**Hand-over note: feeder disconnector for unheated distribution cabinets**

The customer builds low-voltage cabinets for remote pumping stations. His fitters must see for themselves that a feeder is dead before they touch it. He wants an open, hand-operated three-pole knife disconnector, 3,000 a year.

**Electrical**
- 630 A continuous, 1,000 V AC, to IEC 60947-3. It is only opened off load.
- 17 kA for one second.
- At least 8 mm clearance and 14 mm creepage to earthed metal.
- Open gap at least 20 mm per pole, visible from the front.
- The cabinet can shed 75 W from it.

**Use**
- Indoors, -60 to +40 °C, greased at the yearly shutdown.
- 3,000 operations in its life.
- Handle up is closed, down is open; it stays where it is left.
- One hand, at most 250 N. If the blades have stuck, that same pull must break nothing.
- One fitter lifts it into place: at most 8.5 kg.

**What is already there**
- Busbars 50 mm wide, one M16 bolt each, at 80 mm pitch. Upper and lower bolts are 250 mm apart. The bars' front faces are 56 mm from the mounting plate.
- M10 fixing holes on 262 x 166 mm.
- A fixed front panel, 360 to 400 mm from the mounting plate. It has two M8 holes 146 mm apart, one above the other, with a 25 x 120 mm cut-out between them. The cut-out's centre is 152 mm right of and 65 mm below the centre of the fixing holes.
- The free strip of panel is 40 mm wide, centred on the cut-out. With the switch closed, nothing may stand more than 100 mm in front of the panel.
- One M10 ring lug earths all exposed metal.

**Money and shop**
Works cost should stay under 140 euros. We are a moulding and press shop. There is money for one tool per shape, not for duplicates, and two people assemble at a bench with hand tools.

The designer's answer:

## What the current and the hand ask for

Two loads size nearly everything: 630 A that never stops, and a 250 N pull on blades that may have stuck.

I allow about 3.5 A/mm² in copper. Two blades of 39 x 4 mm carry 2.0 A/mm². Where the crossbar passes through, 2 x (39 - 16.2) x 4 = 182 mm² is left, or 3.5 A/mm². At 17 kA that section heats by about 50 K in one second.

I estimate at most 60 Nm of dry friction in contacts and hinges. Over 50 degrees of blade travel that is 52 J. Spread over 160 degrees of lever, with the hand 184 mm from the axle, it averages about 100 N. The peak at blade entry is higher.

## Choosing what moves, and what carries it

| Question | Chosen | Alternative | Why it loses |
|---|---|---|---|
| Making the gap | Twin blades hinged at the bottom | Bridge sliding straight forward | Needs a guide and two sprung contacts per pole |
| Current through the hinge | Spring-squeezed copper faces | Flexible braid | Another conductor and two more joints per pole, and it must flex |
| Frame | Three equal blocks on tie rods | One moulded base | 220 mm wide instead of 60: 3.7 times the moulded area |
| Fixing | Four small feet | Steel tray, 287 x 200 x 3 | 1.35 kg; less the feet's 0.2 kg, the switch reaches 8.8 kg |
| Reaching the panel | Lever on the panel, rod to a shaft | Lever fixed to the shaft | Even for a 50° swing, the slot at 360 mm would be 2 x 328 x tan 25° = 306 mm long; the cut-out has 120 |

## Copper that opens and still conducts

Each terminal is 50 x 5 mm strip with a 5 mm tongue standing on it. Milling both from one block would start with 133 x 50 x 64 mm, or 3.8 kg of copper per terminal. The cost aim rules that out, so the tongue gets a 39 mm tenon, staked and soft-soldered into the terminal. Soft solder leaves the copper hard.

The blades straddle the tongues. Two wire clips per pole squeeze them onto the upper one, with an estimated 90 N each. Two steel carriers, 4 mm thick together, hang between the blades and keep them apart when open. The tongue's front edge is bevelled to 2 mm, so it enters that gap. Its lower front corner lies nearest the open blades and is rounded to 7 mm; left sharp, it would take 2 mm of the open gap.

At the hinge, four disc springs act in series, each pressed from 1.0 to 0.8 mm, giving about 600 N. The nut is run down until the dished washers' rims meet the blades, so no torque setting is needed. Wear of 0.1 mm costs about an eighth of the force.

## Getting 50 degrees from a lever beside the switch

The lever's 23 mm arm drives the rod. The rod turns a 30 mm crank on a 12 mm shaft through 96 degrees. Two 23 mm inner cranks then push links against a glass-fibre crossbar, 45 mm above the blade pivots. The bar insulates the poles from each other and from the earthed links.

The isolation test under IEC 60947-3 sets the bar's thickness. It fixes one pole shut and pulls with three times the normal force, 3 x 130 = 390 N; 400 N is the most that it asks of a one-hand lever. With an outer pole fixed, a 13 mm bar would see about 720 MPa of its 700 at 400 N. It could snap and leave that pole live with the handle down. At 16 mm the bar sees 720 x (13 / 16)³, or about 390 MPa.

When closed, the arm stands about 4 degrees past dead centre, so a force on the blades cannot open the lever. A leaf spring holds it there. The price is some 30 degrees of nearly free swing before the blades move. When open, the inner cranks lie within 19 degrees of the links, so play in the drive costs little gap. Hinge friction holds the blades there.

The rod is an M10 stud between two forks. From 360 to 400 mm each fork moves out 20 mm, and its 10 mm nut then just reaches the stud's end.

At right angles to the arm, 250 N gives 250 x 184 / 23 = 2.0 kN in the rod. Nearer dead centre I estimate 2.7 kN, and design the joints for that.

## Keeping earth away from the terminals

The side plates are earthed and stand beside live copper. Without a sheet between, terminal corner and plate edge would be √(5² + 3²) = 5.8 mm apart. Laminate sheets that stand proud of the terminals close that path. The tightest place left in the switch itself is between the poles: an inner crank's face is 8.8 mm from a lower terminal's edge.

## Pieces and how they are made

| Pieces | Material | Process | What it asks of the shape |
|---|---|---|---|
| Pole blocks | BMC, which does not soften beside hot copper | Hot pressing over brass inserts | Draft, pockets open to the sides |
| Terminals, tongues, blades | Copper; all but the blades tinned | Stamping | Webs of about one thickness or more |
| Spacers, collars, caps, housing, grips | PA6, mostly glass-filled | Injection moulding | Even walls, draft |
| Feet, fork halves | S355, ordered in cold-forming grade | Stamping, bending | Inside radius near one thickness |
| Side plates, links, carriers, keys | C45, S355, S235 | Stamping | Bearing holes reamed |
| Inner cranks | Sintered steel | Pressing, sintering | Straight walls, two levels |
| Shaft, crank plates | 42CrMo4 | Turning; stamping and broaching | Flats for a drive fit |
| Earth tab, lever core, fork nuts, detent spring | S235, C45, spring steel | Laser cutting | No press tool for one or two per switch |
| Side sheets | Phenolic laminate | Routing | Flat outline |
| Clips; dished washers | Spring steel | Wire bending; pressing | Generous radii; shallow cone |
| Fork and link pins, axle | Heading steel | Cold heading | Simple heads |
| Crossbar | Pultruded glass rod | Sawing | Plain round, skin left whole |
| Tie rods, stud; bar sleeves | S235, C45; PA6 | Cutting to length, rolling threads | Stock sizes |

Screws, nuts, washers, disc springs, inserts, retaining clips, spring pins, the grip's rivet and the shaft bush are bought.

## Building it with two people

1. Tongues go into terminals, terminals onto blocks.
2. Each blade pair is clipped round its carriers, pushed onto its tongues and bolted.
3. Blocks, spacers, sheets, plates, feet and earth tab are stacked on four rods.
4. The shaft goes through cranks and bearings before the rods are tightened, so it lines up its own bearings. Then it is clipped and cross-pinned.
5. The crossbar is pushed through blades and links, and its caps are glued on.
6. The handle is built separately and joined to the crank by one pin.

## Check against the brief

| Target | Verdict |
|---|---|
| 630 A, 1,000 V; 17 kA for 1 s | To be tested |
| IEC 60947-3, isolation test | Missed: the crossbar is sized for its 400 N, the rest of the drive only for 250 N |
| Clearance 8 mm | Not shown yet: 8.8 mm, 8.2 after the play of shaft and terminal, without the tolerances of cranks, blocks and spacers. These must be added up, and the lower terminals narrowed beside the cranks if less than 8 mm is left. The busbars may reach at most 25 mm past their bolts' centres, or they come too near the side plates; the customer has yet to confirm that |
| Creepage 14 mm | To be tested |
| Open gap 20 mm | 27 mm by geometry. Play, wind-up, rod setting and panel flex may take it to about 20, with no reserve; to be tested. Before release these losses need a proper sum; if it ends below 20, the tongues' lower corners must be cut back. Seen straight from the front, the open blades' tips overlap the tongues' lower corners in height, and the tongues' front edges rise about 23 mm above them; whether the panel leaves them in view is still to be asked of the customer |
| 75 W | Estimate 60 W; to be tested |
| -60 to +40 °C | Conical washers follow the shrinking stack; to be tested |
| 3,000 operations | To be tested |
| Up closed, down open, stays put | Leaf spring and dead centre above, friction below; holding to be tested |
| Hand force 250 N | Estimate 130 N greased, 215 N dry; to be tested. Neglected contacts could need 330 N, more than the hand may give. The brief has them greased yearly, so these count as stuck blades, on which 250 N must only break nothing |
| 250 N on stuck blades | To be tested |
| 8.5 kg | Met: 7.64 kg |
| Busbars, fixing holes, panel holes | Met: terminals at 80 mm pitch, their bolts 2 x 125 = 250 mm apart, their backs at 32 + 24 = 56 mm; feet on 262 x 166 mm; handle holes 146 mm apart, centred 152 mm right and 65 mm below |
| Panel at 360 to 400 mm | Met, with no thread to spare at 400 mm |
| 100 mm in front of the panel | Met: 87 mm |
| 40 mm strip | Met: at most 18.2 mm from its centreline |
| One M10 earth | Provided; bonding to be tested |
| 140 euros | Not costed; material, bought parts, tools and bench time must be priced before release. Served by joined copper, repeated blocks and laser-cut single pieces |

Weak spots, of which I accept only the last:

- If one outer pole sticks alone, the shaft's pin holes and the inner crank work hard at 250 N already. At the isolation test's 400 N one of them could give way and leave that pole live with the handle down. Before release, everything else from grip to blades must be as ready for 400 N as the crossbar. The lever, the rod and its joints, the shaft with its cross pins, the inner cranks and the links have to be sized anew for that. The inner cranks must not grow toward the terminals, where at most 0.2 mm of clearance is spare. The model does not have this strengthening yet.
- Pushed shut, the rod relies on its pins standing square. Without that restraint it could buckle sideways at about 3 kN, too close to the estimated 2.7 kN. This stays open: the buckling load with play in the pins and the panel at 400 mm has to be calculated, and the stud made thicker if it is too low.
- The M10 fixing bolts sit under the tie rods' ends and need a spanner, not a socket.

design.py (build123d, millimetres) builds the pieces and their assembly, and ends with product, the parts list, where each made piece names the folder of its shop programs. Its other words: bodies: what moves as one, the first standing still; joins: how the copies of a body hold; joints: a tree, each at 0 in the pose drawn; holds_by: the pair that keeps a setting, or hand, or load; stops: copies that meet at the end of a range; loops: pins that close a linkage; order: each copy with the way it comes from, and how far; show: about six seconds of the product at work; stands: false if it is held, hung or bolted down; mounted: what a wall, door or bench holds; set: formed after fitting; bends: pressed aside as the other moves; yearly: how many are made in a year; spec: the ratings, loads, sizes and flows of such a product. Part 1 of 2:

FILE: design.py
"""Three-pole 630 A knife disconnector with a front-offset lever, closed."""
from math import acos, asin, atan2, cos, degrees, hypot, radians, sin, sqrt, tan

from build123d import *

# Places: x to the right, u forward from the mounting plane, v up from the shaft.


def polar(radius, angle):
    return radius * cos(radians(angle)), radius * sin(radians(angle))


# Frame
PITCH = 80
POLES, GAPS, SIDES = (-PITCH, 0, PITCH), (-PITCH / 2, PITCH / 2), (-1, 1)
DRAFT = 0.6
SHAFT_U, SHAFT_D, SHAFT_HOLE = 32, 12, 12.1
BLOCK_W, BLOCK_H, BLOCK_D = 60, 190, 48
SEAT_H, END_D = 150, 42  # the raised middle of a block, and the depth of its ends
RIM_X, RIM_W, RIM_H = 27.2, 4, 2  # a terminal lies between two rims
WEB, WALL, FRONT_WALL, RECESS_R = 10, 4, 7, 14
INSERT_D, INSERT_L, INSERT_DEPTH, RIB_W, RIB_D = 8, 12, 10.5, 13, 15  # blind brass nuts, moulded into ribs
BUSH_D, BUSH_SEAT = 14, 14.06  # the shaft's third bearing, in the web of the middle block
SPACER_W, SPACER_H, SPACER_WALL = PITCH - BLOCK_W, 24, 3.5
TIE_U, TIE_V, TIE_SPAN, TIE_D, TIE_HOLE, TIE_L = 37, 83, 12, 5, 5.5, 250  # the rods end at their nuts, short of the fixing bolts
INSULATOR_T, INSULATOR_U, SHIELD_U = 2, 67, 111
PLATE_T, PLATE_W = 3, 32
STACK_X = PITCH + BLOCK_W / 2
PLATE_X = STACK_X + INSULATOR_T
FOOT_X = PLATE_X + PLATE_T
FOOT_T, FOOT_W, FOOT_H, FOOT_SLOT = 3, 34, TIE_U + PLATE_W / 2, 11  # slots for M10 on 262 x 166
FOOT_L, FOOT_FIX = 287 / 2 - FOOT_X, 262 / 2 - FOOT_X
TAB_T, TAB_W, TAB_DROP, TAB_L, EARTH_AT, EARTH_HOLE = 2, 26, 35, 32, 18, 10.5  # stud M10

# Current path
TERMINAL_W, TERMINAL_T, TERMINAL_FROM, TERMINAL_TO = 50, 5, 17, 150
LUG_V, LUG_HOLE = 125, 17  # lug M16
TERMINAL_U = SHAFT_U + BLOCK_D / 2
FACE_U = TERMINAL_U + TERMINAL_T
TONGUE_V, TONGUE_T, TONGUE_ROOT, TONGUE_H = 46, 5, 50, 59
TENON, TENON_HEAD = 39, 1
MORTISE_L, MORTISE_W = TENON + 0.3, TONGUE_T + 0.2
STAKE_L, STAKE_W, STAKE_H, STAKE_PITCH = 9, 3, 0.7, 18
BEVEL, BEVEL_ANGLE = 1.5, 10
SCREW_X, SCREWS_V, SCREW_HOLE = 18, (TONGUE_V - 14, TONGUE_V + 14), 5.5
SCREWS = [(s * SCREW_X, v) for s in SIDES for v in SCREWS_V]
BLADE_U, BLADE_W, BLADE_T, BLADE_L, BLADE_HEEL = 103, 39, 4, 100, 18
BLADE_X = TONGUE_T / 2 + BLADE_T
PIVOT_HOLE = 6.2
PIN_AT, BAR_AT, CLIPS_AT = 24, 45, (75, 91)  # along the blade from its pivot
PIN_W, PIN_T, PIN_L, PIN_BODY, PIN_GAP = 6, 4, 15, 10, 4.8  # a flat key; its shoulders lie between the blades
CARRIER_T, CARRIER_BACK = 2, 12
WIRE, CLIP_R, CLIP_BEND, CLIP_CURL, CLIP_HOLE = 3, 15, 6, 42, 4.3  # the tips curl in to stand square in their seats
SEAT_D, SEAT_DEPTH, SEAT_POINT = 3.3, 0.7, 1  # the whole rim of a tip beds in the drill's cone
CLIP_TIP = BLADE_X - SEAT_DEPTH - SEAT_POINT * (1 - WIRE / SEAT_D)
CURL_AT = polar(CLIP_R - CLIP_BEND, 90 - CLIP_CURL)
CLIP_U = BLADE_U + CLIP_BEND + CURL_AT[1]
CARRIER_CLIP = CLIP_U + CLIP_R - BLADE_U - (CLIP_HOLE - WIRE) / 2  # the clips touch the carriers and hold them at the blades' voltage
DISC, DISC_FITTED = (12.5, 6.2, 0.7), 0.8  # two disc springs, each 1.0 high when free, lie under each dished washer
DISH_D, DISH_TOP, DISH_T, DISH_HOLE = 24, 13, 0.8, 6.6
DISH_RISE = 2 * DISC_FITTED  # the pivot nut is run down until the rims meet the blades: 600 N on the greased hinge

# Drive; angles count from forward toward up
BAR_V = BAR_AT - TONGUE_V
BAR_D, BAR_L, BAR_END, BAR_HOLE, BAR_SLOT = 16, 192, 0.4, 16.2, 17  # the blades' slots take up the scatter of the three pivots
SLEEVE_D, COLLAR_D, LINK_EYE = 18, 19, 13  # they need a wall round the bar
SLEEVE_L, COLLAR_L, CAP_L, CAP_END, CAP_HOLE, LINK_T, LINK_ROOM = 20.5, 11, 10, 1, 4, 3, 3.4
SPIGOT_D, EYE_HOLE = 17.9, 18  # the collars' spigots bush the link's eye
JOINT_D, JOINT_HOLE, JOINT_HEAD, JOINT_HEAD_T, JOINT_TIP, JOINT_END = 8, 8.1, 11, 2, 2.5, 0.4
JOURNAL_D, JOURNAL_HOLE, JOURNAL_HEAD, SINK = 10, 10.1, 13, 1  # the link pin is riveted flush into its crank
# The inner cranks end near dead centre, where play and wind-up of the drive cost little of the open gap
INNER_R, INNER_ANGLE, INNER_W, INNER_T, HUB_D, HUB_L, HUB_PIN = 23, 240, 21, 4.5, 24, 12, 5
CROSS_PIN, CROSS_ANGLE = 5, INNER_ANGLE - 180  # along the arm, so that the shaft's hole lies square to the link's force
CROSS_DEPTH, CROSS_POINT = HUB_D + 0.5, 1.5  # the drill runs out in the arm's face; both ends lie open between the blocks
CROSS_PINS_X = [x - LINK_ROOM / 2 - HUB_PIN for x in GAPS]
OUTER_R, OUTER_ANGLE, OUTER_T, SHAFT_FLATS = 30, 225, 3, 8.5  # the arm points down and back
CRANK_SEAT, CRANK_FIT = 11.8, 0.03  # the crank plates are driven onto the shaft's ground end
DRIVE_X, PANEL_U, LEVER_V = 152, 360, -65
SHAFT_FROM, SHAFT_TO = -FOOT_X - 5, DRIVE_X + 9
CRANK_X = DRIVE_X - 1.5 * OUTER_T
SHAFT_CLIP, JOINT_CLIP = (8, 16, 1), (7, 14, 0.9)  # DIN 6799: groove, outside, thickness
SHAFT_CLIPS_X = (-FOOT_X - 1.3, -STACK_X + 0.3, CRANK_X + 3 * OUTER_T + 0.4)
SHAFT_END, SHAFT_GROOVE = 0.8, 1.1
SHAFT_GROOVES = [SHAFT_TO - x - SHAFT_GROOVE for x in SHAFT_CLIPS_X]
FORK_W, FORK_T, FORK_BEND, FORK_ARM, FORK_L = 17, 3, 2.5, 16, 128
HOOK_L, HOOK, SOCKET_L, SOCKET_H = 24, 10, 42, 27  # the socket is high enough for its bends
FORK_NUT_AT, FORK_NUT_T, FORK_NUT_H, FORK_TENON, FORK_HEAD, FORK_STAKE = 5, 10, 20, 9.5, 1, 4
BEAD_AT, BEAD_L, BEAD_W, BEAD_H = 31, 18, 4, 0.4  # pressed in, to steady the stud
STUD_D, STUD_L, STUD_PLAIN = 10, 180, 26  # an unpinned fork is set in whole turns, for panels 360 to 400 out
FORK_GRIP = FORK_W + 0.4

# Handle
HOUSING_W, HOUSING_R, HOUSING_BACK, HOUSING_KNEE, HOUSING_WALL = 33, 49, 38, 62, 4
PANEL_BOLTS, PANEL_HOLE, HEX_POCKET, HEX_DEPTH = 146, 9, 13.6, 15  # two M8 bolts to the panel, which has a 25 x 120 cut-out between them
SWING, SLOT_W, ACCESS_D = 160, 11.7, 12
AXLE_L, AXLE_GROOVE, DIMPLE_D, DIMPLE_DEPTH = 32.6, HOUSING_WALL + 0.3, 4, 1.2  # head and clip hold the right wall between them
AXLE_HOLE, AXLE_SEAT, AXLE_KNURL = 8.2, 7.97, 3  # the knurl, drawn plain, bites into the right wall
ARM_R, ARM_ANGLE = 23, 177  # just past dead centre when closed
CORE_T, CORE_W, CORE_L, CORE_HUB, CORE_HOLE = 5, 14, 215, 14, 4.2
STEM_W, STEM_T, GUARD_AT, GRIP_T, GRIP_TOP, GRIP_WALL = 20, 10, 136, 12, 232, 2.8
GRIP_RIBS, GRIP_RIB_T = (165, 205), 1.8  # they pass the hand's force to the core
GRIP_SCREWS, SCREW_SEAT, GRIP_RIVET, RIVET_SEAT = (84, 184), 4.6, 120, 3.8
SECTOR_R, SECTOR_BACK, SECTOR_DOWN = HOUSING_R - 1, 36, 41
# A cam on the sector clicks behind a leaf spring when the switch is closed; 8 N at the grip frees it
CAM_AT, CAM_R = polar(46.5, 231), 4
LEAF_W, LEAF_T, LEAF_BEND, LEAF_HOLE = 22, 0.8, 3.5, 3.2
LEAF_HEEL, LEAF_FOOT, LEAF_ARM, LEAF_TAIL, LEAF_KNEE, LEAF_NOSE = 4.2, 12, 9.5, 1, 20, 70  # four lengths, two angles
BOSS_X, BOSS_Y, BOSS_D, BOSS_HOLE, BOSS_DEPTH = -STEM_W / 2 - HEX_DEPTH - HOUSING_WALL, -61, 6.2, 2.5, 17  # the leaf's seat
LEVER_U = PANEL_U + HOUSING_BACK
SHAFT_Z = (PANEL_BOLTS + HOUSING_W) / 2 - LEVER_V

# Bought nuts (thread, flats, height) and washers (outside, bore, thickness)
NUT_M3, NUT_M5, NUT_M6, NUT_M10 = (3, 5.5, 2.4), (5, 8, 4), (6, 10, 5.2), (10, 16, 8.4)
WASHER_M5, WASHER_M10, LOCK_M5, LOCK_M10 = (10, 5.3, 1), (20, 10.5, 2), (9.2, 5.1, 1.2), (18.1, 10.2, 2.2)
TIE_WASHER, TIE_WASHER_FITTED = (11, 5.3, 1.2), 1.4  # conical washers follow the stack as it cools and settles

# Joint centres as (u, v)
SHAFT, LEVER = Vector(SHAFT_U, 0), Vector(LEVER_U, LEVER_V)
LINK_PIN = SHAFT + polar(INNER_R, INNER_ANGLE)
CRANK_PIN = SHAFT + polar(OUTER_R, OUTER_ANGLE)
ARM_PIN = LEVER + polar(ARM_R, ARM_ANGLE)
ROD = ARM_PIN - CRANK_PIN
ROD_ANGLE = degrees(atan2(ROD.Y, ROD.X) + asin(2 * HOOK / ROD.length))
FORK_AT = sqrt(ROD.length**2 / 4 - HOOK**2) - FORK_L  # from the middle of the stud


def both_sides(half):
    """An outline that is symmetric about the y axis, from its right half."""
    return half + [(-x, y, r) for x, y, r in reversed(half)]


def both_ends(half):
    """An outline that is symmetric about the x axis, from its upper half."""
    return half + [(x, -y, r) for x, y, r in reversed(half)]


# Flat pieces: outlines as corners (x, y, radius), holes as (x, y, diameter)
TIE_PAIR = [(s * TIE_SPAN / 2, 0, TIE_HOLE) for s in SIDES]
TIES = [(TIE_U + x, s * TIE_V, d) for s in SIDES for x, _, d in TIE_PAIR]
BACK_U = SHAFT_U - BLOCK_D / 2
PLATE = both_ends([(TIE_U - s * PLATE_W / 2, BLOCK_H / 2, 8) for s in SIDES])
PLATE_BEARING = [(SHAFT_U, 0, SHAFT_HOLE)]
INSULATOR = both_ends([(INSULATOR_U, BLOCK_H / 2, 8), (BACK_U, BLOCK_H / 2, 2)])
SHIELD = both_ends([(SHIELD_U, 80, 2), (TERMINAL_U - 3, BLOCK_H / 2, 2), (BACK_U, BLOCK_H / 2, 2)])
INSULATOR_HOLES = TIES + [(SHAFT_U, 0, 13)]
FOOT_UPRIGHT = both_ends([(FOOT_H, SPACER_H / 2, 8), (15, SPACER_H / 2, 3), (10, FOOT_W / 2, 3), (0, FOOT_W / 2, 0)])
FOOT_HOLES = [(TIE_U + x, y, d) for x, y, d in TIE_PAIR]
TERMINAL = both_sides([(TERMINAL_W / 2, TERMINAL_FROM, 1), (TERMINAL_W / 2, TERMINAL_TO, 1)])
TERMINAL_HOLES = [(x, y, SCREW_HOLE) for x, y in SCREWS] + [(0, LUG_V, LUG_HOLE)]
MORTISE = both_sides([(MORTISE_W / 2, TONGUE_V + s * MORTISE_L / 2, 0.3) for s in SIDES])
ROOT = both_ends([(0, TONGUE_ROOT / 2, 0.5), (0, TENON / 2, 0.3), (-TERMINAL_T - TENON_HEAD - 0.3, TENON / 2, 1)])
CONTACT_TONGUE = ROOT + [(26, -TONGUE_ROOT / 2, 10), (TONGUE_H, -19, 7), (TONGUE_H, 8, 1), (9, TONGUE_ROOT / 2, 3)]
HINGE_TONGUE = ROOT + [(18, -TONGUE_ROOT / 2, 3), (TONGUE_H + 2, -12, 4), (TONGUE_H + 2, 12, 4), (18, TONGUE_ROOT / 2, 3)]
HINGE_HOLES = [(BLADE_U - FACE_U, 0, PIVOT_HOLE)]
BLADE = both_sides([(9, -BLADE_HEEL, 2), (BLADE_W / 2, -8, 2), (BLADE_W / 2, BLADE_L - 3, 2), (BLADE_W / 2 - 3, BLADE_L, 2)])
BLADE_HOLES = [(0, 0, PIVOT_HOLE)]
KEY_HOLE = both_sides([(PIN_W / 2 + 0.1, PIN_AT + s * (PIN_T / 2 + 0.1), 0.3) for s in SIDES])
KEY = both_sides(both_ends([(PIN_W / 2, PIN_L / 2, 1), (PIN_W / 2, PIN_GAP / 2, 0.3), (PIN_BODY / 2, PIN_GAP / 2, 0.5)]))
# A pair of carriers hangs on the crossbar and keeps the open blades apart
CARRIER = [(-CARRIER_BACK, 33, 3), (4, 33, 3), (10, 26, 2), (17, 26, 2), (17, 49, 6), (36, 73, 6), (36, 96, 3),
           (18, 96, 1), (18, 67, 1), (-CARRIER_BACK, 65, 3)]
CARRIER_HOLES = [(0, BAR_AT, BAR_SLOT)] + [(CARRIER_CLIP, y, CLIP_HOLE) for y in CLIPS_AT]
# The link's tail passes under the shaft to the crank pin
LINK = [(BLADE_U + LINK_EYE, BAR_V - 11, 10), (BLADE_U + LINK_EYE, BAR_V + 11, 10), (SHAFT_U + 7, 21, 4), (SHAFT_U + 9, -6.5, 6),
        (LINK_PIN.X - 11, LINK_PIN.Y + 7, 8.5), (LINK_PIN.X - 7, LINK_PIN.Y - 11, 8.5)]
LINK_HOLES = [(BLADE_U, BAR_V, EYE_HOLE), (LINK_PIN.X, LINK_PIN.Y, JOURNAL_HOLE)]
CRANK = both_ends([(OUTER_R + 8, 7.5, 7.5), (-12, 13.5, 11)])
CRANK_HOLES = [(OUTER_R, 0, JOINT_HOLE)]
ARM_TIP = polar(ARM_R, ARM_ANGLE)
CORE = [(CORE_HUB, -CORE_HUB, 13), (CORE_HUB, 10, 20), (CORE_W / 2, 42, 20), (CORE_W / 2, CORE_L, 4), (-CORE_W / 2, CORE_L, 4),
        (-CORE_W / 2, 42, 20), (-CORE_HUB, CORE_HUB, 6), (-ARM_R - 9, 9, 8), (-ARM_R - 9, -7, 8)]
CORE_HOLES = [(0, 0, AXLE_HOLE), (*ARM_TIP, JOINT_HOLE)] + [(0, y, CORE_HOLE) for y in (*GRIP_SCREWS, GRIP_RIVET)]
GRIP = both_sides([(11.5, GUARD_AT, 0), (17, GRIP_TOP - 3, 4), (6, GRIP_TOP, 20)])
GRIP_PANEL = both_sides([(9, GUARD_AT + 3, 2), (14.2, GRIP_TOP - 4.8, 2), (6, GRIP_TOP - 2.6, 18)])
FORK_HOOK = [(FORK_L - HOOK_L - 2, -FORK_ARM / 2, 4), (FORK_L + 4.3, -HOOK - 10.5, 7.5),
             (FORK_L + 10.5, -HOOK + 4.3, 7.5), (FORK_L - HOOK_L + 2, FORK_ARM / 2, 12)]
FORK_NUT = both_sides(both_ends([(FORK_W / 2 - FORK_T, FORK_NUT_H / 2, FORK_BEND), (FORK_W / 2 - FORK_T, FORK_TENON / 2, 0),
                                 (FORK_W / 2 + FORK_HEAD, FORK_TENON / 2, 0)]))
WINDOW = FORK_NUT_T + 0.3, FORK_TENON + 0.3
WINDOW_AT = FORK_NUT_AT + WINDOW[0] / 2  # the locknut draws the tenons against the windows' near edges

UP = (Align.CENTER, Align.CENTER, Align.MIN)
DOWN = (Align.CENTER, Align.CENTER, Align.MAX)


def outline(corners, holes=()):
    with BuildSketch() as sketch:
        Polygon(*[(x, y) for x, y, _ in corners], align=None)
        for x, y, radius in corners:
            if radius:
                fillet(sketch.vertices().sort_by_distance((x, y, 0))[0], radius)
        for x, y, d in holes:
            with Locations((x, y)):
                Circle(d / 2, mode=Mode.SUBTRACT)
    return sketch.sketch


def flat(corners, holes, thickness):
    with BuildPart() as piece:
        extrude(outline(corners, holes), thickness, dir=(0, 0, 1))
    return piece.part


def bent(long, high, thickness, radius):
    """Section of a strip bent square, its outer corner at the origin."""
    return outline([(0, 0, radius + thickness), (long, 0, 0), (long, thickness, 0),
                    (thickness, thickness, radius), (thickness, high, 0), (0, high, 0)])


def tube(outside, bore, length):
    with BuildPart() as piece:
        Cylinder(outside / 2, length, align=UP)
        Hole(bore / 2)
    return piece.part


def rod(d, length, end):
    with BuildPart() as piece:
        Cylinder(d / 2, length, align=UP)
        chamfer(piece.edges().filter_by(GeomType.CIRCLE), end)
    return piece.part


# ---- Frame
def block_pockets():
    """The hollows in the right side of a pole block."""
    face = Plane((BLOCK_W / 2, 0, 0), x_dir=(0, 0, 1), z_dir=(-1, 0, 0))
    with BuildPart() as pockets:
        with BuildSketch(face) as mouths:
            with Locations(((WALL - FRONT_WALL) / 2, 0)):
                Rectangle(BLOCK_D - WALL - FRONT_WALL, SEAT_H - 2 * WALL)
            with Locations((-BLOCK_D / 2, 0)):
                SlotCenterToCenter(BLOCK_D, 2 * (RECESS_R + WALL), mode=Mode.SUBTRACT)
                fillet(mouths.vertices(), 2)
                SlotCenterToCenter(BLOCK_D, 2 * RECESS_R)
        extrude(amount=(BLOCK_W - WEB) / 2, taper=1)
        split(bisect_by=Plane.XY.offset(-BLOCK_D / 2))
        with BuildSketch(face.offset((BLOCK_W - TERMINAL_W) / 2)):
            with Locations([(BLOCK_D / 2, s * y) for s in SIDES for y in SCREWS_V]):
                RectangleRounded(2 * RIB_D, RIB_W, 2)
        extrude(amount=TERMINAL_W / 2, taper=-1, mode=Mode.SUBTRACT)
        with BuildSketch(face):
            Circle(BUSH_SEAT / 2)
        extrude(amount=BLOCK_W / 2)
        with BuildSketch(face):
            with Locations([(u - SHAFT_U, v) for u, v, _ in TIES]):
                Circle(TIE_HOLE / 2 + 0.3)
        extrude(amount=BLOCK_W / 2, taper=DRAFT)
    return pockets.part


def block_moulding():
    with BuildPart() as block:
        for height, depth in ((BLOCK_H, END_D), (SEAT_H, BLOCK_D)):
            edge = height / 2 - depth / 2 * tan(radians(1))
            profile = both_sides([(edge, -depth / 2, 1), (height / 2, 0, 0), (edge, depth / 2, 1)])
            extrude(Plane.YZ * outline(profile), BLOCK_W / 2, both=True)
        pockets = block_pockets()
        add([pockets, pockets.mirror(Plane.YZ)], mode=Mode.SUBTRACT)
        with BuildSketch(Plane.XY.offset(BLOCK_D / 2)):
            with GridLocations(2 * RIM_X, 0, 2, 1):
                RectangleRounded(RIM_W, SEAT_H - RIM_W, 1)
        extrude(amount=RIM_H, taper=5)
        with BuildSketch(Plane.XY.offset(BLOCK_D / 2)):  # room for the tongues' tenons
            with GridLocations(0, 2 * TONGUE_V, 1, 2):
                RectangleRounded(2 * TONGUE_T, MORTISE_L + 3, 3)
        extrude(amount=-2 * TENON_HEAD, taper=5, mode=Mode.SUBTRACT)
    return block.part


def block_inserts():
    insert = make_plate_nut()
    return [Pos(x, s * y, BLOCK_D / 2) * insert for s in SIDES for x, y in SCREWS]


def make_pole_block():
    with BuildPart() as block:
        add(block_moulding())
        inserts = block_inserts()
        add(inserts, mode=Mode.SUBTRACT)
        with Locations([insert.position for insert in inserts]):
            Hole(SCREW_HOLE / 2, INSERT_L)
    return block.part


def spacer_hollow():
    # Coring and rod holes of a spacer
    rods = [(TIE_U - SHAFT_U + x, y) for x, y, _ in TIE_PAIR]
    with BuildPart() as hollow:
        with BuildSketch():
            RectangleRounded(END_D - 2 * SPACER_WALL, SPACER_H - 2 * SPACER_WALL, 1)
            Rectangle(END_D, 2.4, mode=Mode.SUBTRACT)
            with Locations(rods):
                Circle(TIE_HOLE / 2 + 2.2, mode=Mode.SUBTRACT)
        extrude(amount=SPACER_W - SPACER_WALL, taper=DRAFT)
        with BuildSketch():
            with Locations(rods):
                Circle(TIE_HOLE / 2 + 0.2)
        extrude(amount=SPACER_W, taper=DRAFT)
    return hollow.part


def make_spacer():
    with BuildPart() as spacer:
        with BuildSketch():
            RectangleRounded(END_D, SPACER_H, 1.5)
        extrude(amount=SPACER_W, taper=DRAFT)
        add(spacer_hollow(), mode=Mode.SUBTRACT)
    return spacer.part


def make_side_insulator():
    return flat(INSULATOR, INSULATOR_HOLES, INSULATOR_T)


def make_drive_shield():
    return flat(SHIELD, INSULATOR_HOLES, INSULATOR_T)


def make_side_plate():
    return flat(PLATE, TIES + PLATE_BEARING, PLATE_T)


def make_foot():
    with BuildPart() as foot:
        extrude(Plane.XZ * bent(FOOT_L, FOOT_H, FOOT_T, FOOT_T), FOOT_W / 2, both=True)
        extrude(Plane.ZY * outline(FOOT_UPRIGHT, FOOT_HOLES), FOOT_L, both=True, mode=Mode.INTERSECT)
        with BuildSketch():
            SlotCenterPoint((FOOT_L, 0), (FOOT_FIX, 0), FOOT_SLOT)
        extrude(amount=FOOT_T, mode=Mode.SUBTRACT)
        fillet(foot.edges().filter_by(Axis.Z).group_by(Axis.X)[-1], FOOT_T / 2)
    return foot.part


def make_earth_tab():
    with BuildPart() as tab:
        extrude(Pos(Y=-TAB_DROP) * (Plane.YZ * bent(TAB_DROP + SPACER_H / 2, TAB_L, TAB_T, TAB_T)), TAB_W / 2, both=True)
        fillet(tab.edges().filter_by(Axis.Z).group_by(Axis.Y)[-1], 4 * TAB_T)
        fillet(tab.edges().filter_by(Axis.Y).group_by(Axis.Z)[-1], TAB_T)
        with GridLocations(TIE_SPAN, 0, 2, 1):
            Hole(TIE_HOLE / 2)
        with Locations(Location((0, -TAB_DROP, EARTH_AT), (90, 0, 0))):
            Hole(EARTH_HOLE / 2)
    return tab.part


def make_tie_rod():
    return rod(TIE_D, TIE_L, 0.5)


# ---- Current path
def make_terminal():
    with BuildPart() as terminal:
        add(flat(TERMINAL, TERMINAL_HOLES, TERMINAL_T))
        add(flat(MORTISE, [], TERMINAL_T), mode=Mode.SUBTRACT)
    return terminal.part


def contact_tongue_blank():
    with BuildPart() as tongue:
        add(flat(CONTACT_TONGUE, [], TONGUE_T))
        heel = TONGUE_H - BEVEL / tan(radians(BEVEL_ANGLE))
        with BuildSketch(Plane.XZ):  # lead-in for the blades
            Polygon((heel, 0), (TONGUE_H, 0), (TONGUE_H, BEVEL), align=None)
            Polygon((heel, TONGUE_T), (TONGUE_H, TONGUE_T - BEVEL), (TONGUE_H, TONGUE_T), align=None)
        extrude(amount=TONGUE_ROOT, both=True, mode=Mode.SUBTRACT)
    return tongue.part


def hinge_tongue_blank():
    return flat(HINGE_TONGUE, HINGE_HOLES, TONGUE_T)


def staked(blank):
    """Six lugs are chiselled down onto the terminal's face, and the tenon is spread behind it."""
    with BuildPart() as tongue:
        add(blank)
        with Locations([(0, n * STAKE_PITCH, TONGUE_T / 2) for n in (-1, 0, 1)]):
            with Locations((STAKE_H / 2, 0)):
                Box(STAKE_H, STAKE_L, TONGUE_T + 2 * STAKE_W)
            with Locations([(STAKE_H + STAKE_W / 2, 0, s * TONGUE_T / 2) for s in SIDES]):
                Box(STAKE_W, STAKE_L, 2 * STAKE_H, mode=Mode.SUBTRACT)
        with Locations((-TERMINAL_T - TENON_HEAD / 2, 0, TONGUE_T / 2)):
            Box(TENON_HEAD, TENON - 2, TONGUE_T + 1.5)
        split(bisect_by=Plane.YZ.offset(-TERMINAL_T - TENON_HEAD))
    return tongue.part


def make_contact_tongue():
    return staked(contact_tongue_blank())


def make_hinge_tongue():
    return staked(hinge_tongue_blank())


def make_blade():
    with BuildPart() as blade:
        add(flat(BLADE, BLADE_HOLES, BLADE_T))
        add(flat(KEY_HOLE, [], BLADE_T), mode=Mode.SUBTRACT)
        with BuildSketch():
            with Locations((0, BAR_AT)):
                SlotOverall(BAR_SLOT, BAR_HOLE, rotation=90)
        extrude(amount=BLADE_T, mode=Mode.SUBTRACT)
        with Locations([(0, y, BLADE_T - SEAT_DEPTH) for y in CLIPS_AT]):  # seats for the clips
            Cylinder(SEAT_D / 2, SEAT_DEPTH, align=UP, mode=Mode.SUBTRACT)
            Cone(0, SEAT_D / 2, SEAT_POINT, align=DOWN, mode=Mode.SUBTRACT)
    return blade.part


def make_spring_carrier():
    return flat(CARRIER, CARRIER_HOLES, CARRIER_T)


def make_spacer_pin():
    return flat(KEY, [], PIN_T)


def make_contact_spring():
    with BuildPart() as clip:
        with BuildLine():
            tip = Line((CLIP_TIP, 0), (CURL_AT[0], 0))
            curl = JernArc(tip @ 1, tip % 1, CLIP_BEND, CLIP_CURL)
            mirror(about=Plane.YZ)
            JernArc(curl @ 1, curl % 1, CLIP_R, 360 - 2 * CLIP_CURL)
        with BuildSketch(Plane.YZ.offset(CLIP_TIP)):
            Circle(WIRE / 2)
        sweep()
    return clip.part


def make_dished_washer():
    with BuildPart() as washer:
        under = [(DISH_HOLE / 2, DISH_RISE), (DISH_TOP / 2, DISH_RISE), (DISH_D / 2, 0)]
        with BuildSketch(Plane.XZ):
            Polygon(*under, *[(r, z + DISH_T) for r, z in reversed(under)], align=None)
        revolve()
    return washer.part


# ---- Drive
def make_crossbar():
    return rod(BAR_D, BAR_L, BAR_END)


def make_bar_sleeve():
    return tube(SLEEVE_D, BAR_HOLE, SLEEVE_L)


def bar_bore(depth):
    """A moulded bore, which fits the crossbar at its far end."""
    radius = BAR_D / 2 + 0.05
    with BuildPart() as bore:
        Cone(radius + depth * tan(radians(DRAFT)), radius, depth, align=UP)
    return bore.part


def make_collar():
    with BuildPart() as collar:
        with BuildSketch():
            Circle(COLLAR_D / 2 + 0.1)
        extrude(amount=COLLAR_L, taper=DRAFT)
        Cylinder(SPIGOT_D / 2, COLLAR_L + LINK_ROOM / 2, align=UP)
        add(bar_bore(COLLAR_L + LINK_ROOM / 2), mode=Mode.SUBTRACT)
    return collar.part


def make_bar_cap():
    with BuildPart() as cap:
        with BuildSketch():
            Circle(SLEEVE_D / 2 + 0.1)
        extrude(amount=CAP_L, taper=DRAFT)
        fillet(cap.edges().sort_by(Axis.Z)[-1], 0.6)
        add(bar_bore(CAP_L - CAP_END), mode=Mode.SUBTRACT)
        Hole(CAP_HOLE / 2)
    return cap.part


def make_link():
    return flat(LINK, LINK_HOLES, LINK_T)


def inner_crank_blank():
    with BuildPart() as crank:
        with BuildSketch():
            SlotCenterPoint((INNER_R / 2, 0), (INNER_R, 0), INNER_W)
        extrude(amount=INNER_T)
        Cylinder(HUB_D / 2, HUB_L, align=UP)
        Hole(SHAFT_HOLE / 2)
        with Locations((INNER_R, 0, INNER_T)):
            CounterSinkHole(JOINT_HOLE / 2, JOINT_HOLE / 2 + SINK, counter_sink_angle=90)
    return crank.part


def make_inner_crank():
    with BuildPart() as crank:
        add(inner_crank_blank())
        with Locations(Location((CROSS_DEPTH - HUB_D / 2, 0, HUB_PIN), (0, 90, 0))):
            Cylinder(CROSS_PIN / 2, CROSS_DEPTH + 1, align=DOWN, mode=Mode.SUBTRACT)
            Cone(CROSS_PIN / 2, 0, CROSS_POINT, align=UP, mode=Mode.SUBTRACT)
    return crank.part


def double_d(under):
    with BuildSketch() as hole:
        Circle((CRANK_SEAT - under) / 2)
        Rectangle(SHAFT_D, SHAFT_FLATS - under, mode=Mode.INTERSECT)
    return hole.sketch


def make_shaft():
    """Along z from its right end; x points along the outer crank."""
    with BuildPart() as shaft:
        add(rod(SHAFT_D, SHAFT_TO - SHAFT_FROM, SHAFT_END))
        ring = tube(2 * SHAFT_D, SHAFT_CLIP[0], SHAFT_GROOVE)
        with Locations([(0, 0, z) for z in SHAFT_GROOVES]):
            add(ring, mode=Mode.SUBTRACT)
        with BuildSketch():
            Circle(SHAFT_D)
            add(double_d(0), mode=Mode.SUBTRACT)
        extrude(amount=SHAFT_TO - CRANK_X, mode=Mode.SUBTRACT)
        with Locations([Plane((0, 0, SHAFT_TO - x), z_dir=polar(1, CROSS_ANGLE - OUTER_ANGLE)) for x in CROSS_PINS_X]):
            Hole(CROSS_PIN / 2)
    return shaft.part


def make_crank_plate():
    with BuildPart() as plate:
        add(flat(CRANK, CRANK_HOLES, OUTER_T))
        extrude(double_d(CRANK_FIT), OUTER_T, mode=Mode.SUBTRACT)
    return plate.part


def joint_pin(grip, length):
    """Headed pin with a groove for a retaining clip; the shank runs up from z = 0."""
    with BuildPart() as pin:
        Cylinder(JOINT_D / 2, length, align=UP)
        Cylinder(JOINT_HEAD / 2, JOINT_HEAD_T, align=DOWN)
        ends = pin.edges().filter_by(GeomType.CIRCLE).sort_by(Axis.Z)
        chamfer([ends[0], ends[-1]], JOINT_END)
        groove, _, width = JOINT_CLIP
        add(Pos(Z=grip) * tube(JOINT_HEAD, groove, width + 0.05), mode=Mode.SUBTRACT)
    return pin.part


def make_link_pin():
    with BuildPart() as pin:  # as riveted: its shank fills the crank's countersunk hole
        Cylinder(JOURNAL_HEAD / 2, JOINT_HEAD_T, align=DOWN)
        chamfer(pin.edges().sort_by(Axis.Z)[0], JOINT_END)
        Cylinder(JOURNAL_D / 2, LINK_ROOM, align=UP)
        with Locations((0, 0, LINK_ROOM + INNER_T)):
            Cylinder(JOINT_HOLE / 2, INNER_T, align=DOWN)
            Cone(JOINT_HOLE / 2, JOINT_HOLE / 2 + SINK, SINK, align=DOWN)
    return pin.part


def make_fork_pin():
    return joint_pin(FORK_GRIP, FORK_GRIP + JOINT_TIP)


def make_right_fork_half():
    with BuildPart() as half:
        extrude(Pos(Y=-SOCKET_H / 2) * (Plane.YZ * bent(SOCKET_H / 2, FORK_W / 2, FORK_T, FORK_BEND)), SOCKET_L, dir=(1, 0, 0))
        mirror(about=Plane.XZ)
        add(flat([(0, FORK_ARM / 2, 0), (0, -FORK_ARM / 2, 0)] + FORK_HOOK, [(FORK_L, -HOOK, JOINT_HOLE)], FORK_T))
        with Locations((WINDOW_AT, 0)):
            Box(*WINDOW, FORK_T, align=UP, mode=Mode.SUBTRACT)
        for z, mode in ((FORK_T, Mode.ADD), (0, Mode.SUBTRACT)):
            with BuildSketch(Plane((BEAD_AT, 0, z))):
                SlotOverall(BEAD_L + 2 * BEAD_H, BEAD_W + 2 * BEAD_H)
            extrude(amount=BEAD_H, taper=45, mode=mode)
    return half.part


def make_left_fork_half():
    return mirror(make_right_fork_half(), Plane.XZ)


def fork_nut_blank():
    return flat(FORK_NUT, [(0, 0, STUD_D)], FORK_NUT_T)


def make_fork_nut():
    """With the stud screwed in, a chisel turns a lip over the fork from each tenon's upper and lower edge."""
    with BuildPart() as nut:
        add(fork_nut_blank())
        with Locations([(s * (FORK_W + FORK_HEAD) / 2, 0, FORK_NUT_T / 2) for s in SIDES]):
            Box(FORK_HEAD, FORK_TENON + 2 * STAKE_H, FORK_STAKE)
            with GridLocations(0, FORK_TENON - STAKE_W, 1, 2):
                Box(FORK_HEAD, STAKE_H, FORK_STAKE, mode=Mode.SUBTRACT)
    return nut.part


def make_stud():
    return rod(STUD_D, STUD_L, 1)


# ---- Handle; x points forward from the lever's axle, y up
def housing_form(inset):
    """The housing's outside, or with an inset its inside."""
    knee, radius, base = (-STEM_W / 2, HOUSING_KNEE), HOUSING_R - inset, -STEM_W / 2 - inset
    slope = atan2(knee[1], knee[0]) - acos(HOUSING_R / hypot(*knee))
    x, y = polar(radius, degrees(slope))
    with BuildPart() as form:
        with BuildSketch() as profile:
            with BuildLine():
                Polyline((-HOUSING_BACK, 0), (-HOUSING_BACK, PANEL_BOLTS), (base, PANEL_BOLTS),
                         (base, (radius - base * cos(slope)) / sin(slope)), (x, y))
                mirror(about=Plane.XZ)
                ThreePointArc((x, y), (radius, 0), (x, -y))
            make_face()
            fillet([v for v in profile.vertices().group_by(Axis.X)[1] if abs(v.Y) < PANEL_BOLTS / 2], 5 + inset)
        extrude(amount=HOUSING_W, both=True)
        with BuildSketch(Plane.YZ.offset(-HOUSING_BACK)):
            SlotCenterToCenter(PANEL_BOLTS, HOUSING_W - 2 * inset)
        extrude(amount=HOUSING_BACK + HOUSING_R + 1, taper=DRAFT, mode=Mode.INTERSECT)
        rim = [e for e in form.edges() if e.bounding_box().min.X > base - 0.1 and abs((e % 0.5).Z * (e % 0).Z) < 0.99]
        fillet(rim, 0.8 if inset else 2)
    return form.part


def housing_hollow():
    # The room inside the housing, round the bosses of its two bolts and of the leaf spring
    with BuildPart() as hollow:
        add(housing_form(HOUSING_WALL))
        for start, d in ((-HOUSING_BACK, PANEL_HOLE + 6), (BOSS_X, HEX_POCKET + 6)):
            with BuildSketch(Plane.YZ):
                with GridLocations(PANEL_BOLTS, 0, 2, 1):
                    Circle(d / 2)
            extrude(amount=start, taper=DRAFT, mode=Mode.SUBTRACT)
        with Locations(Location((BOSS_X, BOSS_Y, 0), (0, 90, 0))):
            Cone(BOSS_D / 2, BOSS_D / 2 + 0.28, -BOSS_X, align=UP, mode=Mode.SUBTRACT)
            Cone(BOSS_HOLE / 2, BOSS_HOLE / 2 - 0.17, BOSS_DEPTH, align=UP)
    return hollow.part


def housing_moulding():
    base = -STEM_W / 2
    with BuildPart() as housing:
        add(housing_form(0))
        add(housing_hollow(), mode=Mode.SUBTRACT)
        with BuildPart(mode=Mode.SUBTRACT):  # the slot, whose ends stop the lever
            with BuildSketch(Plane.YZ.offset(HOUSING_R + 1)):
                Rectangle(PANEL_BOLTS, SLOT_W)
            extrude(amount=base - HOUSING_R - 1, taper=DRAFT)
            split(bisect_by=Plane(polar(STEM_W / 2, -SWING), z_dir=polar(1, -SWING)), keep=Keep.BOTTOM)
        with BuildSketch(Plane.YZ.offset(base)):
            with GridLocations(PANEL_BOLTS, 0, 2, 1):
                RegularPolygon(HEX_POCKET / 2, 6, major_radius=False)
        extrude(amount=-HEX_DEPTH, taper=DRAFT, mode=Mode.SUBTRACT)
        with Locations([Location((-HOUSING_BACK, s * PANEL_BOLTS / 2, 0), (0, 90, 0)) for s in SIDES]):
            Cone(PANEL_HOLE / 2, PANEL_HOLE / 2 + 0.2, HEX_DEPTH, align=UP, mode=Mode.SUBTRACT)
    return housing.part


def make_handle_housing():
    with BuildPart() as housing:
        add(housing_moulding())
        Hole(AXLE_SEAT / 2)
        with Locations(ARM_TIP):  # way in for the fork pin
            Cylinder(ACCESS_D / 2, HOUSING_W, align=DOWN, mode=Mode.SUBTRACT)
    return housing.part


def make_lever_axle():
    with BuildPart() as axle:
        add(joint_pin(AXLE_GROOVE, AXLE_L))
        with Locations((0, 0, AXLE_L)):
            Cone(DIMPLE_D / 2 - DIMPLE_DEPTH, DIMPLE_D / 2, DIMPLE_DEPTH, align=DOWN, mode=Mode.SUBTRACT)
    return axle.part


def make_detent_spring():
    with BuildPart() as leaf:
        with BuildSketch(Plane.XZ):
            with BuildLine():
                run = Line((-LEAF_HEEL, 0), (LEAF_FOOT, 0))
                for angle, length in ((LEAF_KNEE, LEAF_ARM), (LEAF_NOSE, LEAF_TAIL)):
                    bend = JernArc(run @ 1, run % 1, LEAF_BEND + LEAF_T, angle)
                    run = Line(bend @ 1, bend @ 1 + bend % 1 * length)
                offset(amount=LEAF_T, side=Side.LEFT)
            make_face()
        extrude(amount=LEAF_W / 2, both=True)
        Hole(LEAF_HOLE / 2)
    return leaf.part


def make_lever_core():
    return flat(CORE, CORE_HOLES, CORE_T)


def lever_profile(inset):
    """Sector and stem."""
    with BuildSketch() as profile:
        Circle(SECTOR_R - inset)
        with Locations((inset - SECTOR_BACK, inset - SECTOR_DOWN)):
            Rectangle(2 * HOUSING_R, 2 * HOUSING_R, align=Align.MIN, mode=Mode.INTERSECT)
        Rectangle(STEM_W - 2 * inset, CORE_L + 3 - inset, align=(Align.CENTER, Align.MIN))
        fillet(profile.vertices(), 1.5)
    return profile.sketch


def grip_hollow():
    # The room for the steel core in one grip half
    with BuildPart() as hollow:
        extrude(outline(GRIP_PANEL), CORE_T / 2, taper=1)
        with Locations([(0, y) for y in GRIP_RIBS]):
            Box(2 * STEM_W, GRIP_RIB_T, CORE_T, mode=Mode.SUBTRACT)
        extrude(lever_profile(GRIP_WALL), CORE_T / 2, taper=1)
    return hollow.part


def grip_half():
    with BuildPart() as half:
        extrude(lever_profile(0), STEM_T / 2, taper=1)
        fillet(half.edges().group_by(Axis.Z)[-1], 1.2)
        with Locations(CAM_AT):
            Cone(CAM_R, CAM_R - 0.05, STEM_T / 2 - 1.4, align=UP)
        with BuildPart() as grip:
            extrude(outline(GRIP), GRIP_T / 2, taper=1)
            fillet(grip.edges().group_by(Axis.Z)[-1].sort_by(Axis.Y)[1:], 2)
            with BuildSketch(Plane.XY.offset(GRIP_T / 2)):  # sunk panel
                add(outline(GRIP_PANEL))
            extrude(amount=-0.6, mode=Mode.SUBTRACT)
        with BuildPart() as guard:
            with BuildSketch():
                with Locations((0, GUARD_AT)):
                    RectangleRounded(28, 3.4, 1.4)
            extrude(amount=8, taper=1)
            fillet(guard.edges().group_by(Axis.Z)[-1], 1)
        with Locations([(0, y, CORE_T / 2) for y in GRIP_SCREWS]):
            Cone(5.9, 5.6, 5, align=UP)
            Hole(1.7)
        add(grip_hollow(), mode=Mode.SUBTRACT)
        with Locations((0, GRIP_RIVET, RIVET_SEAT)):
            Cylinder(3.6, STEM_T, align=UP, mode=Mode.SUBTRACT)
            Hole(CORE_HOLE / 2)
        Hole(JOINT_D / 2 + 0.3)
        with Locations(ARM_TIP):
            Hole(JOINT_D / 2 + 0.4)
    return half.part


def make_left_grip():
    with BuildPart() as half:
        add(grip_half())
        with Locations([(0, y, SCREW_SEAT) for y in GRIP_SCREWS]):
            Cone(3.1, 3.2, 3, align=UP, mode=Mode.SUBTRACT)
    return half.part


def make_right_grip():
    with BuildPart() as half:
        add(grip_half().mirror(Plane.YZ))
        with BuildSketch(Plane.XY.offset(SCREW_SEAT)):  # nut traps
            with Locations([(0, y) for y in GRIP_SCREWS]):
                RegularPolygon(2.85, 6, major_radius=False)
        extrude(amount=3, mode=Mode.SUBTRACT)
    return half.part


# ---- Bought parts
def hexagon(flats, height):
    with BuildPart() as piece:
        Cylinder(0.58 * flats, height, align=UP)
        chamfer(piece.edges().filter_by(GeomType.CIRCLE), 0.07 * flats)
        with BuildSketch():
            RegularPolygon(flats / 2, 6, major_radius=False)
        extrude(amount=height, mode=Mode.INTERSECT)
    return piece.part


def make_bolt(d, length, flats, head):
    with BuildPart() as bolt:
        Cylinder(d / 2, length, align=DOWN)
        chamfer(bolt.edges().sort_by(Axis.Z)[0], 0.6)
        add(hexagon(flats, head))
    return bolt.part


def make_nut(d, flats, height):
    with BuildPart() as nut:
        add(hexagon(flats, height))
        Hole(d / 2)
    return nut.part


def make_plate_nut():
    with BuildPart() as insert:  # its knurl is drawn plain
        Cylinder(INSERT_D / 2, INSERT_L, align=DOWN)
        fillet(insert.edges().sort_by(Axis.Z)[0], 1)
        add(Pos(Z=-INSERT_L / 2 - 1) * tube(2 * INSERT_D, INSERT_D - 1, 2), mode=Mode.SUBTRACT)
        Hole(2.5, INSERT_DEPTH)
    return insert.part


def make_pan_screw(d, length, head):
    with BuildPart() as screw:
        Cylinder(head / 2, 2.4, align=UP)
        fillet(screw.edges().sort_by(Axis.Z)[-1], 1.3)
        Cylinder(d / 2, length, align=DOWN)
        with Locations(Pos(Z=2.4), Pos(Z=2.4) * Rot(Z=90)):
            Box(3, 0.7, 2.8, mode=Mode.SUBTRACT)
    return screw.part


def make_spring_washer(outside, bore, thickness):
    with BuildPart() as washer:
        add(tube(outside, bore, thickness))
        with Locations(Location((outside / 2, 0, thickness / 2), (30, 0, 0))):
            Box(outside / 2, 0.5, 4 * thickness, mode=Mode.SUBTRACT)
    return washer.part


def make_disc_spring(outside, bore, thickness, height):
    with BuildPart() as disc:
        with BuildSketch(Plane.XZ):
            Polygon((outside / 2, 0), (outside / 2, thickness), (bore / 2, height), (bore / 2, height - thickness), align=None)
        revolve()
    return disc.part


def make_retaining_clip(groove, outside, thickness):
    with BuildPart() as clip:
        with BuildSketch():
            Circle(outside / 2)
            Circle(groove / 2, mode=Mode.SUBTRACT)
            Rectangle(outside, 0.9 * groove, align=(Align.MIN, Align.CENTER), mode=Mode.SUBTRACT)
        extrude(amount=thickness)
    return clip.part


def make_spring_pin():
    with BuildPart() as pin:  # as fitted; free, it is 0.4 larger than its hole
        add(Pos(Z=-HUB_D) * rod(CROSS_PIN, HUB_D, 0.4))
        Hole(CROSS_PIN / 2 - 1)
        with Locations((0, -CROSS_PIN / 2)):
            Box(0.6, CROSS_PIN, HUB_D, align=DOWN, mode=Mode.SUBTRACT)
    return pin.part


def make_grip_rivet():
    with BuildPart() as rivet:  # with its end rolled over
        Cylinder(2, 2 * RIVET_SEAT, align=DOWN)
        Cylinder(3, 0.5, align=UP)
        with Locations((0, 0, -2 * RIVET_SEAT)):
            Cylinder(2.8, 0.9, align=DOWN)
        Hole(1.5)
    return rivet.part


# ---- Places
def point(x, u, v):
    return [x, -u, SHAFT_Z + v]


def front(x, u, v, turn=0):
    """A frame with x to the right, y up and z forward."""
    return Pos(*point(x, u, v)) * Rot(X=90) * Rot(Z=turn)


def side(x, u=0, v=0, turn=0, way=-1):
    """A frame with x forward, y up and z to the left; way = 1 turns it over, z to the right."""
    return front(x, u, v) * Rot(Y=-90) * Rot(Z=turn) * Rot(X=90 + 90 * way)

BOLT_HEADS = (-1, 1, 1)  # the side of each pole on which its pivot bolt has the head
TAB_X = -FOOT_X - FOOT_T
AXLE_Z = (HOUSING_BACK - JOINT_HEAD / 2) * tan(radians(DRAFT)) - HOUSING_W / 2

if __name__ == "__main__":
    block, spacer, plate, foot, tie_rod = make_pole_block(), make_spacer(), make_side_plate(), make_foot(), make_tie_rod()
    terminal, contact, hinge, blade = make_terminal(), make_contact_tongue(), make_hinge_tongue(), make_blade()
    carrier, spacer_pin, spring, dish = make_spring_carrier(), make_spacer_pin(), make_contact_spring(), make_dished_washer()
    collar, link, crank, crank_plate = make_collar(), make_link(), make_inner_crank(), make_crank_plate()
    link_pin, fork_pin, fork_nut = make_link_pin(), make_fork_pin(), make_fork_nut()
    left_half, right_half, sleeve, cap = make_left_fork_half(), make_right_fork_half(), make_bar_sleeve(), make_bar_cap()
    screw5, bolt6, screw3, cross_pin = make_bolt(5, 16, 8, 3.5), make_bolt(6, 30, 10, 4), make_pan_screw(3, 12, 5.6), make_spring_pin()
    nut3, nut5, nut6, nut10 = [make_nut(*size) for size in (NUT_M3, NUT_M5, NUT_M6, NUT_M10)]
    washer5, washer10, lock5 = tube(*WASHER_M5), tube(*WASHER_M10), make_spring_washer(*LOCK_M5)
    shaft_clip, pin_clip = make_retaining_clip(*SHAFT_CLIP), make_retaining_clip(*JOINT_CLIP)
    insert, disc, tie_washer = make_plate_nut(), make_disc_spring(*DISC, DISC_FITTED), make_disc_spring(*TIE_WASHER, TIE_WASHER_FITTED)

    terminals = [front(x, TERMINAL_U, 0, turn) for x in POLES for turn in (0, 180)]
    screws = [at * Pos(x, y) for at in terminals for x, y in SCREWS]
    tie_ends = [side(s * (FOOT_X + FOOT_T + (TAB_T if s < 0 < v else 0)), u, v, 30, s) for s in SIDES for u, v, _ in TIES]
    earth = Pos(*point(TAB_X - EARTH_AT, TIE_U, TIE_V - TAB_DROP)) * Rot(X=180)
    pivots = [side(x, BLADE_U, -TONGUE_V) for x in POLES]
    cheeks = [at * Rot(Y=turn) * Pos(Z=BLADE_X) for at in pivots for turn in (0, 180)]
    hinge_half = BLADE_X + DISH_RISE + DISH_T
    pivot_bolts = [side(x, BLADE_U, -TONGUE_V, 30, s) for x, s in zip(POLES, BOLT_HEADS)]
    collars = [side(x + s * (LINK_ROOM / 2 + COLLAR_L), BLADE_U, BAR_V, way=-s) for x in GAPS for s in SIDES]
    fork_pins = [side(DRIVE_X + FORK_W / 2, at.X, at.Y) for at in (CRANK_PIN, ARM_PIN)]
    middle = (CRANK_PIN + ARM_PIN) / 2
    forks = [side(DRIVE_X, middle.X, middle.Y, ROD_ANGLE + turn) * Pos(X=FORK_AT) for turn in (180, 0)]
    lever = side(DRIVE_X, LEVER_U, LEVER_V)
    detent = lever * Pos(BOSS_X, BOSS_Y) * Rot(Z=90) * Rot(X=-90)
    clips = [at * Pos(Z=FORK_GRIP) for at in fork_pins] + [lever * Pos(Z=AXLE_Z + AXLE_GROOVE)]

    assembly = Compound(children=[
        *[front(x, SHAFT_U, 0) * block for x in POLES],  # Pole block
        *[side(x + SPACER_W / 2, SHAFT_U, s * TIE_V) * spacer for x in GAPS for s in SIDES],  # Spacer
        side(-STACK_X) * make_side_insulator(),  # Side insulator-1
        side(PLATE_X) * make_drive_shield(),  # Drive shield-1
        *[side(x) * plate for x in (-PLATE_X, FOOT_X)],  # Side plate
        *[front(s * FOOT_X, 0, t * TIE_V, 90 - 90 * s) * foot for s in SIDES for t in SIDES],  # Foot
        side(TAB_X, TIE_U, TIE_V) * make_earth_tab(),  # Earth tab-1
        *[side((TIE_L - (TAB_T if v > 0 else 0)) / 2, u, v) * tie_rod for u, v, _ in TIES],  # Tie rod
        *[at * tie_washer for at in tie_ends],  # Tie lock washer
        *[at * Pos(Z=TIE_WASHER_FITTED) * nut5 for at in tie_ends],  # Tie nut
        earth * Pos(Z=-TAB_T) * Rot(X=180) * make_bolt(10, 30, 16, 6.4),  # Earth bolt-1
        *[earth * Pos(Z=z) * washer10 for z in (0, WASHER_M10[2])],  # Earth washer
        earth * Pos(Z=2 * WASHER_M10[2]) * Rot(Z=130) * make_spring_washer(*LOCK_M10),  # Earth lock washer-1
        earth * Pos(Z=2 * WASHER_M10[2] + LOCK_M10[2]) * nut10,  # Earth nut-1
        *[at * terminal for at in terminals],  # Terminal
        *[side(x + TONGUE_T / 2, FACE_U, TONGUE_V) * contact for x in POLES],  # Contact tongue
        *[side(x + TONGUE_T / 2, FACE_U, -TONGUE_V) * hinge for x in POLES],  # Hinge tongue
        *[at * Pos(Z=TERMINAL_T) * washer5 for at in screws],  # Plate washer
        *[at * Pos(Z=TERMINAL_T + WASHER_M5[2]) * lock5 for at in screws],  # Plate lock washer
        *[at * Pos(Z=TERMINAL_T + WASHER_M5[2] + LOCK_M5[2]) * screw5 for at in screws],  # Plate screw
        *[at * insert for at in screws],  # Plate nut
        *[at * Rot(Y=turn) * Pos(Z=TONGUE_T / 2) * blade for at in pivots for turn in (0, 180)],  # Blade
        *[at * Pos(Z=z) * carrier for at in pivots for z in (0, -CARRIER_T)],  # Spring carrier
        *[at * Pos(Y=PIN_AT + PIN_T / 2) * Rot(X=90) * spacer_pin for at in pivots],  # Spacer pin
        *[front(x, BLADE_U, y - TONGUE_V) * Rot(X=90) * spring for x in POLES for y in CLIPS_AT],  # Contact spring
        *[at * Pos(Z=z) * Rot(X=turn) * disc for at in cheeks for z, turn in ((0, 0), (DISH_RISE, 180))],  # Disc spring
        *[at * dish for at in cheeks],  # Dished washer
        *[at * Pos(Z=hinge_half) * bolt6 for at in pivot_bolts],  # Pivot bolt
        *[at * Rot(X=180) * Pos(Z=hinge_half + z) * nut6 for at in pivot_bolts for z in (0, NUT_M6[2])],  # Pivot nut
        side(BAR_L / 2, BLADE_U, BAR_V) * make_crossbar(),  # Crossbar-1
        *[at * collar for at in collars],  # Collar
        *[at * Pos(Z=-SLEEVE_L) * sleeve for at in collars],  # Bar sleeve
        *[side(s * (BAR_L / 2 + CAP_END - CAP_L), BLADE_U, BAR_V, way=s) * cap for s in SIDES],  # Bar cap
        *[side(x + LINK_T / 2) * link for x in GAPS],  # Link
        *[side(x - LINK_ROOM / 2, SHAFT_U, 0, INNER_ANGLE) * crank for x in GAPS],  # Inner crank
        *[side(x + LINK_ROOM / 2, LINK_PIN.X, LINK_PIN.Y) * link_pin for x in GAPS],  # Link pin
        side(WEB / 2, SHAFT_U) * tube(BUSH_D, SHAFT_HOLE, WEB),  # Shaft bush-1
        side(SHAFT_TO, SHAFT_U, 0, OUTER_ANGLE) * make_shaft(),  # Shaft-1
        *[side(x, SHAFT_U, 0, CROSS_ANGLE) * Rot(Y=90) * Pos(Z=HUB_D / 2) * cross_pin for x in CROSS_PINS_X],  # Cross pin
        *[side(x, SHAFT_U, way=1) * shaft_clip for x in SHAFT_CLIPS_X],  # Shaft clip
        *[side(CRANK_X + n * OUTER_T, SHAFT_U, 0, OUTER_ANGLE, 1) * crank_plate for n in range(3)],  # Crank plate
        *[at * Pos(Z=-FORK_W / 2) * right_half for at in forks],  # Right fork half
        *[at * Pos(Z=FORK_W / 2) * Rot(X=180) * left_half for at in forks],  # Left fork half
        *[at * Pos(X=FORK_NUT_AT) * Rot(Y=90) * fork_nut for at in forks],  # Fork nut
        *[at * Rot(Y=-90) * Rot(Z=10) * nut10 for at in forks],  # Locknut
        forks[1] * Pos(X=-FORK_AT - STUD_L / 2) * Rot(Y=90) * make_stud(),  # Stud-1
        *[at * fork_pin for at in fork_pins],  # Fork pin
        *[at * pin_clip for at in clips],  # Pin clip
        lever * make_handle_housing(),  # Handle housing-1
        lever * Pos(Z=AXLE_Z) * make_lever_axle(),  # Lever axle-1
        detent * make_detent_spring(),  # Detent spring-1
        detent * Pos(Z=LEAF_T) * make_pan_screw(2.9, 9.5, 5.5),  # Detent screw-1
        lever * Pos(Z=-CORE_T / 2) * make_lever_core(),  # Lever core-1
        lever * make_left_grip(),  # Left grip-1
        lever * Rot(Y=180) * make_right_grip(),  # Right grip-1
        *[lever * Pos(0, y, SCREW_SEAT) * screw3 for y in GRIP_SCREWS],  # Grip screw
        *[lever * Rot(Y=180) * Pos(0, y, SCREW_SEAT) * nut3 for y in GRIP_SCREWS],  # Grip nut
        lever * Pos(0, GRIP_RIVET, RIVET_SEAT) * make_grip_rivet(),  # Grip rivet-1
    ])

# ---- Order of assembly
LEFT, RIGHT, FRONT, BACK, ABOVE, BELOW = [-1, 0, 0], [1, 0, 0], [0, -1, 0], [0, 1, 0], [0, 0, 1], [0, 0, -1]


def slant(angle):
    u, v = polar(1, angle)
    return [0, -u, v]


def copies(name, *numbers):
    return [f"{name}-{n}" for n in numbers]


def put(names, way=None, travel=40):
    step = {"put": [names] if isinstance(names, str) else names}
    return {**step, "from": way, "travel": travel} if way else step


def group(name, *steps):
    return {"group": name, "steps": list(steps)}
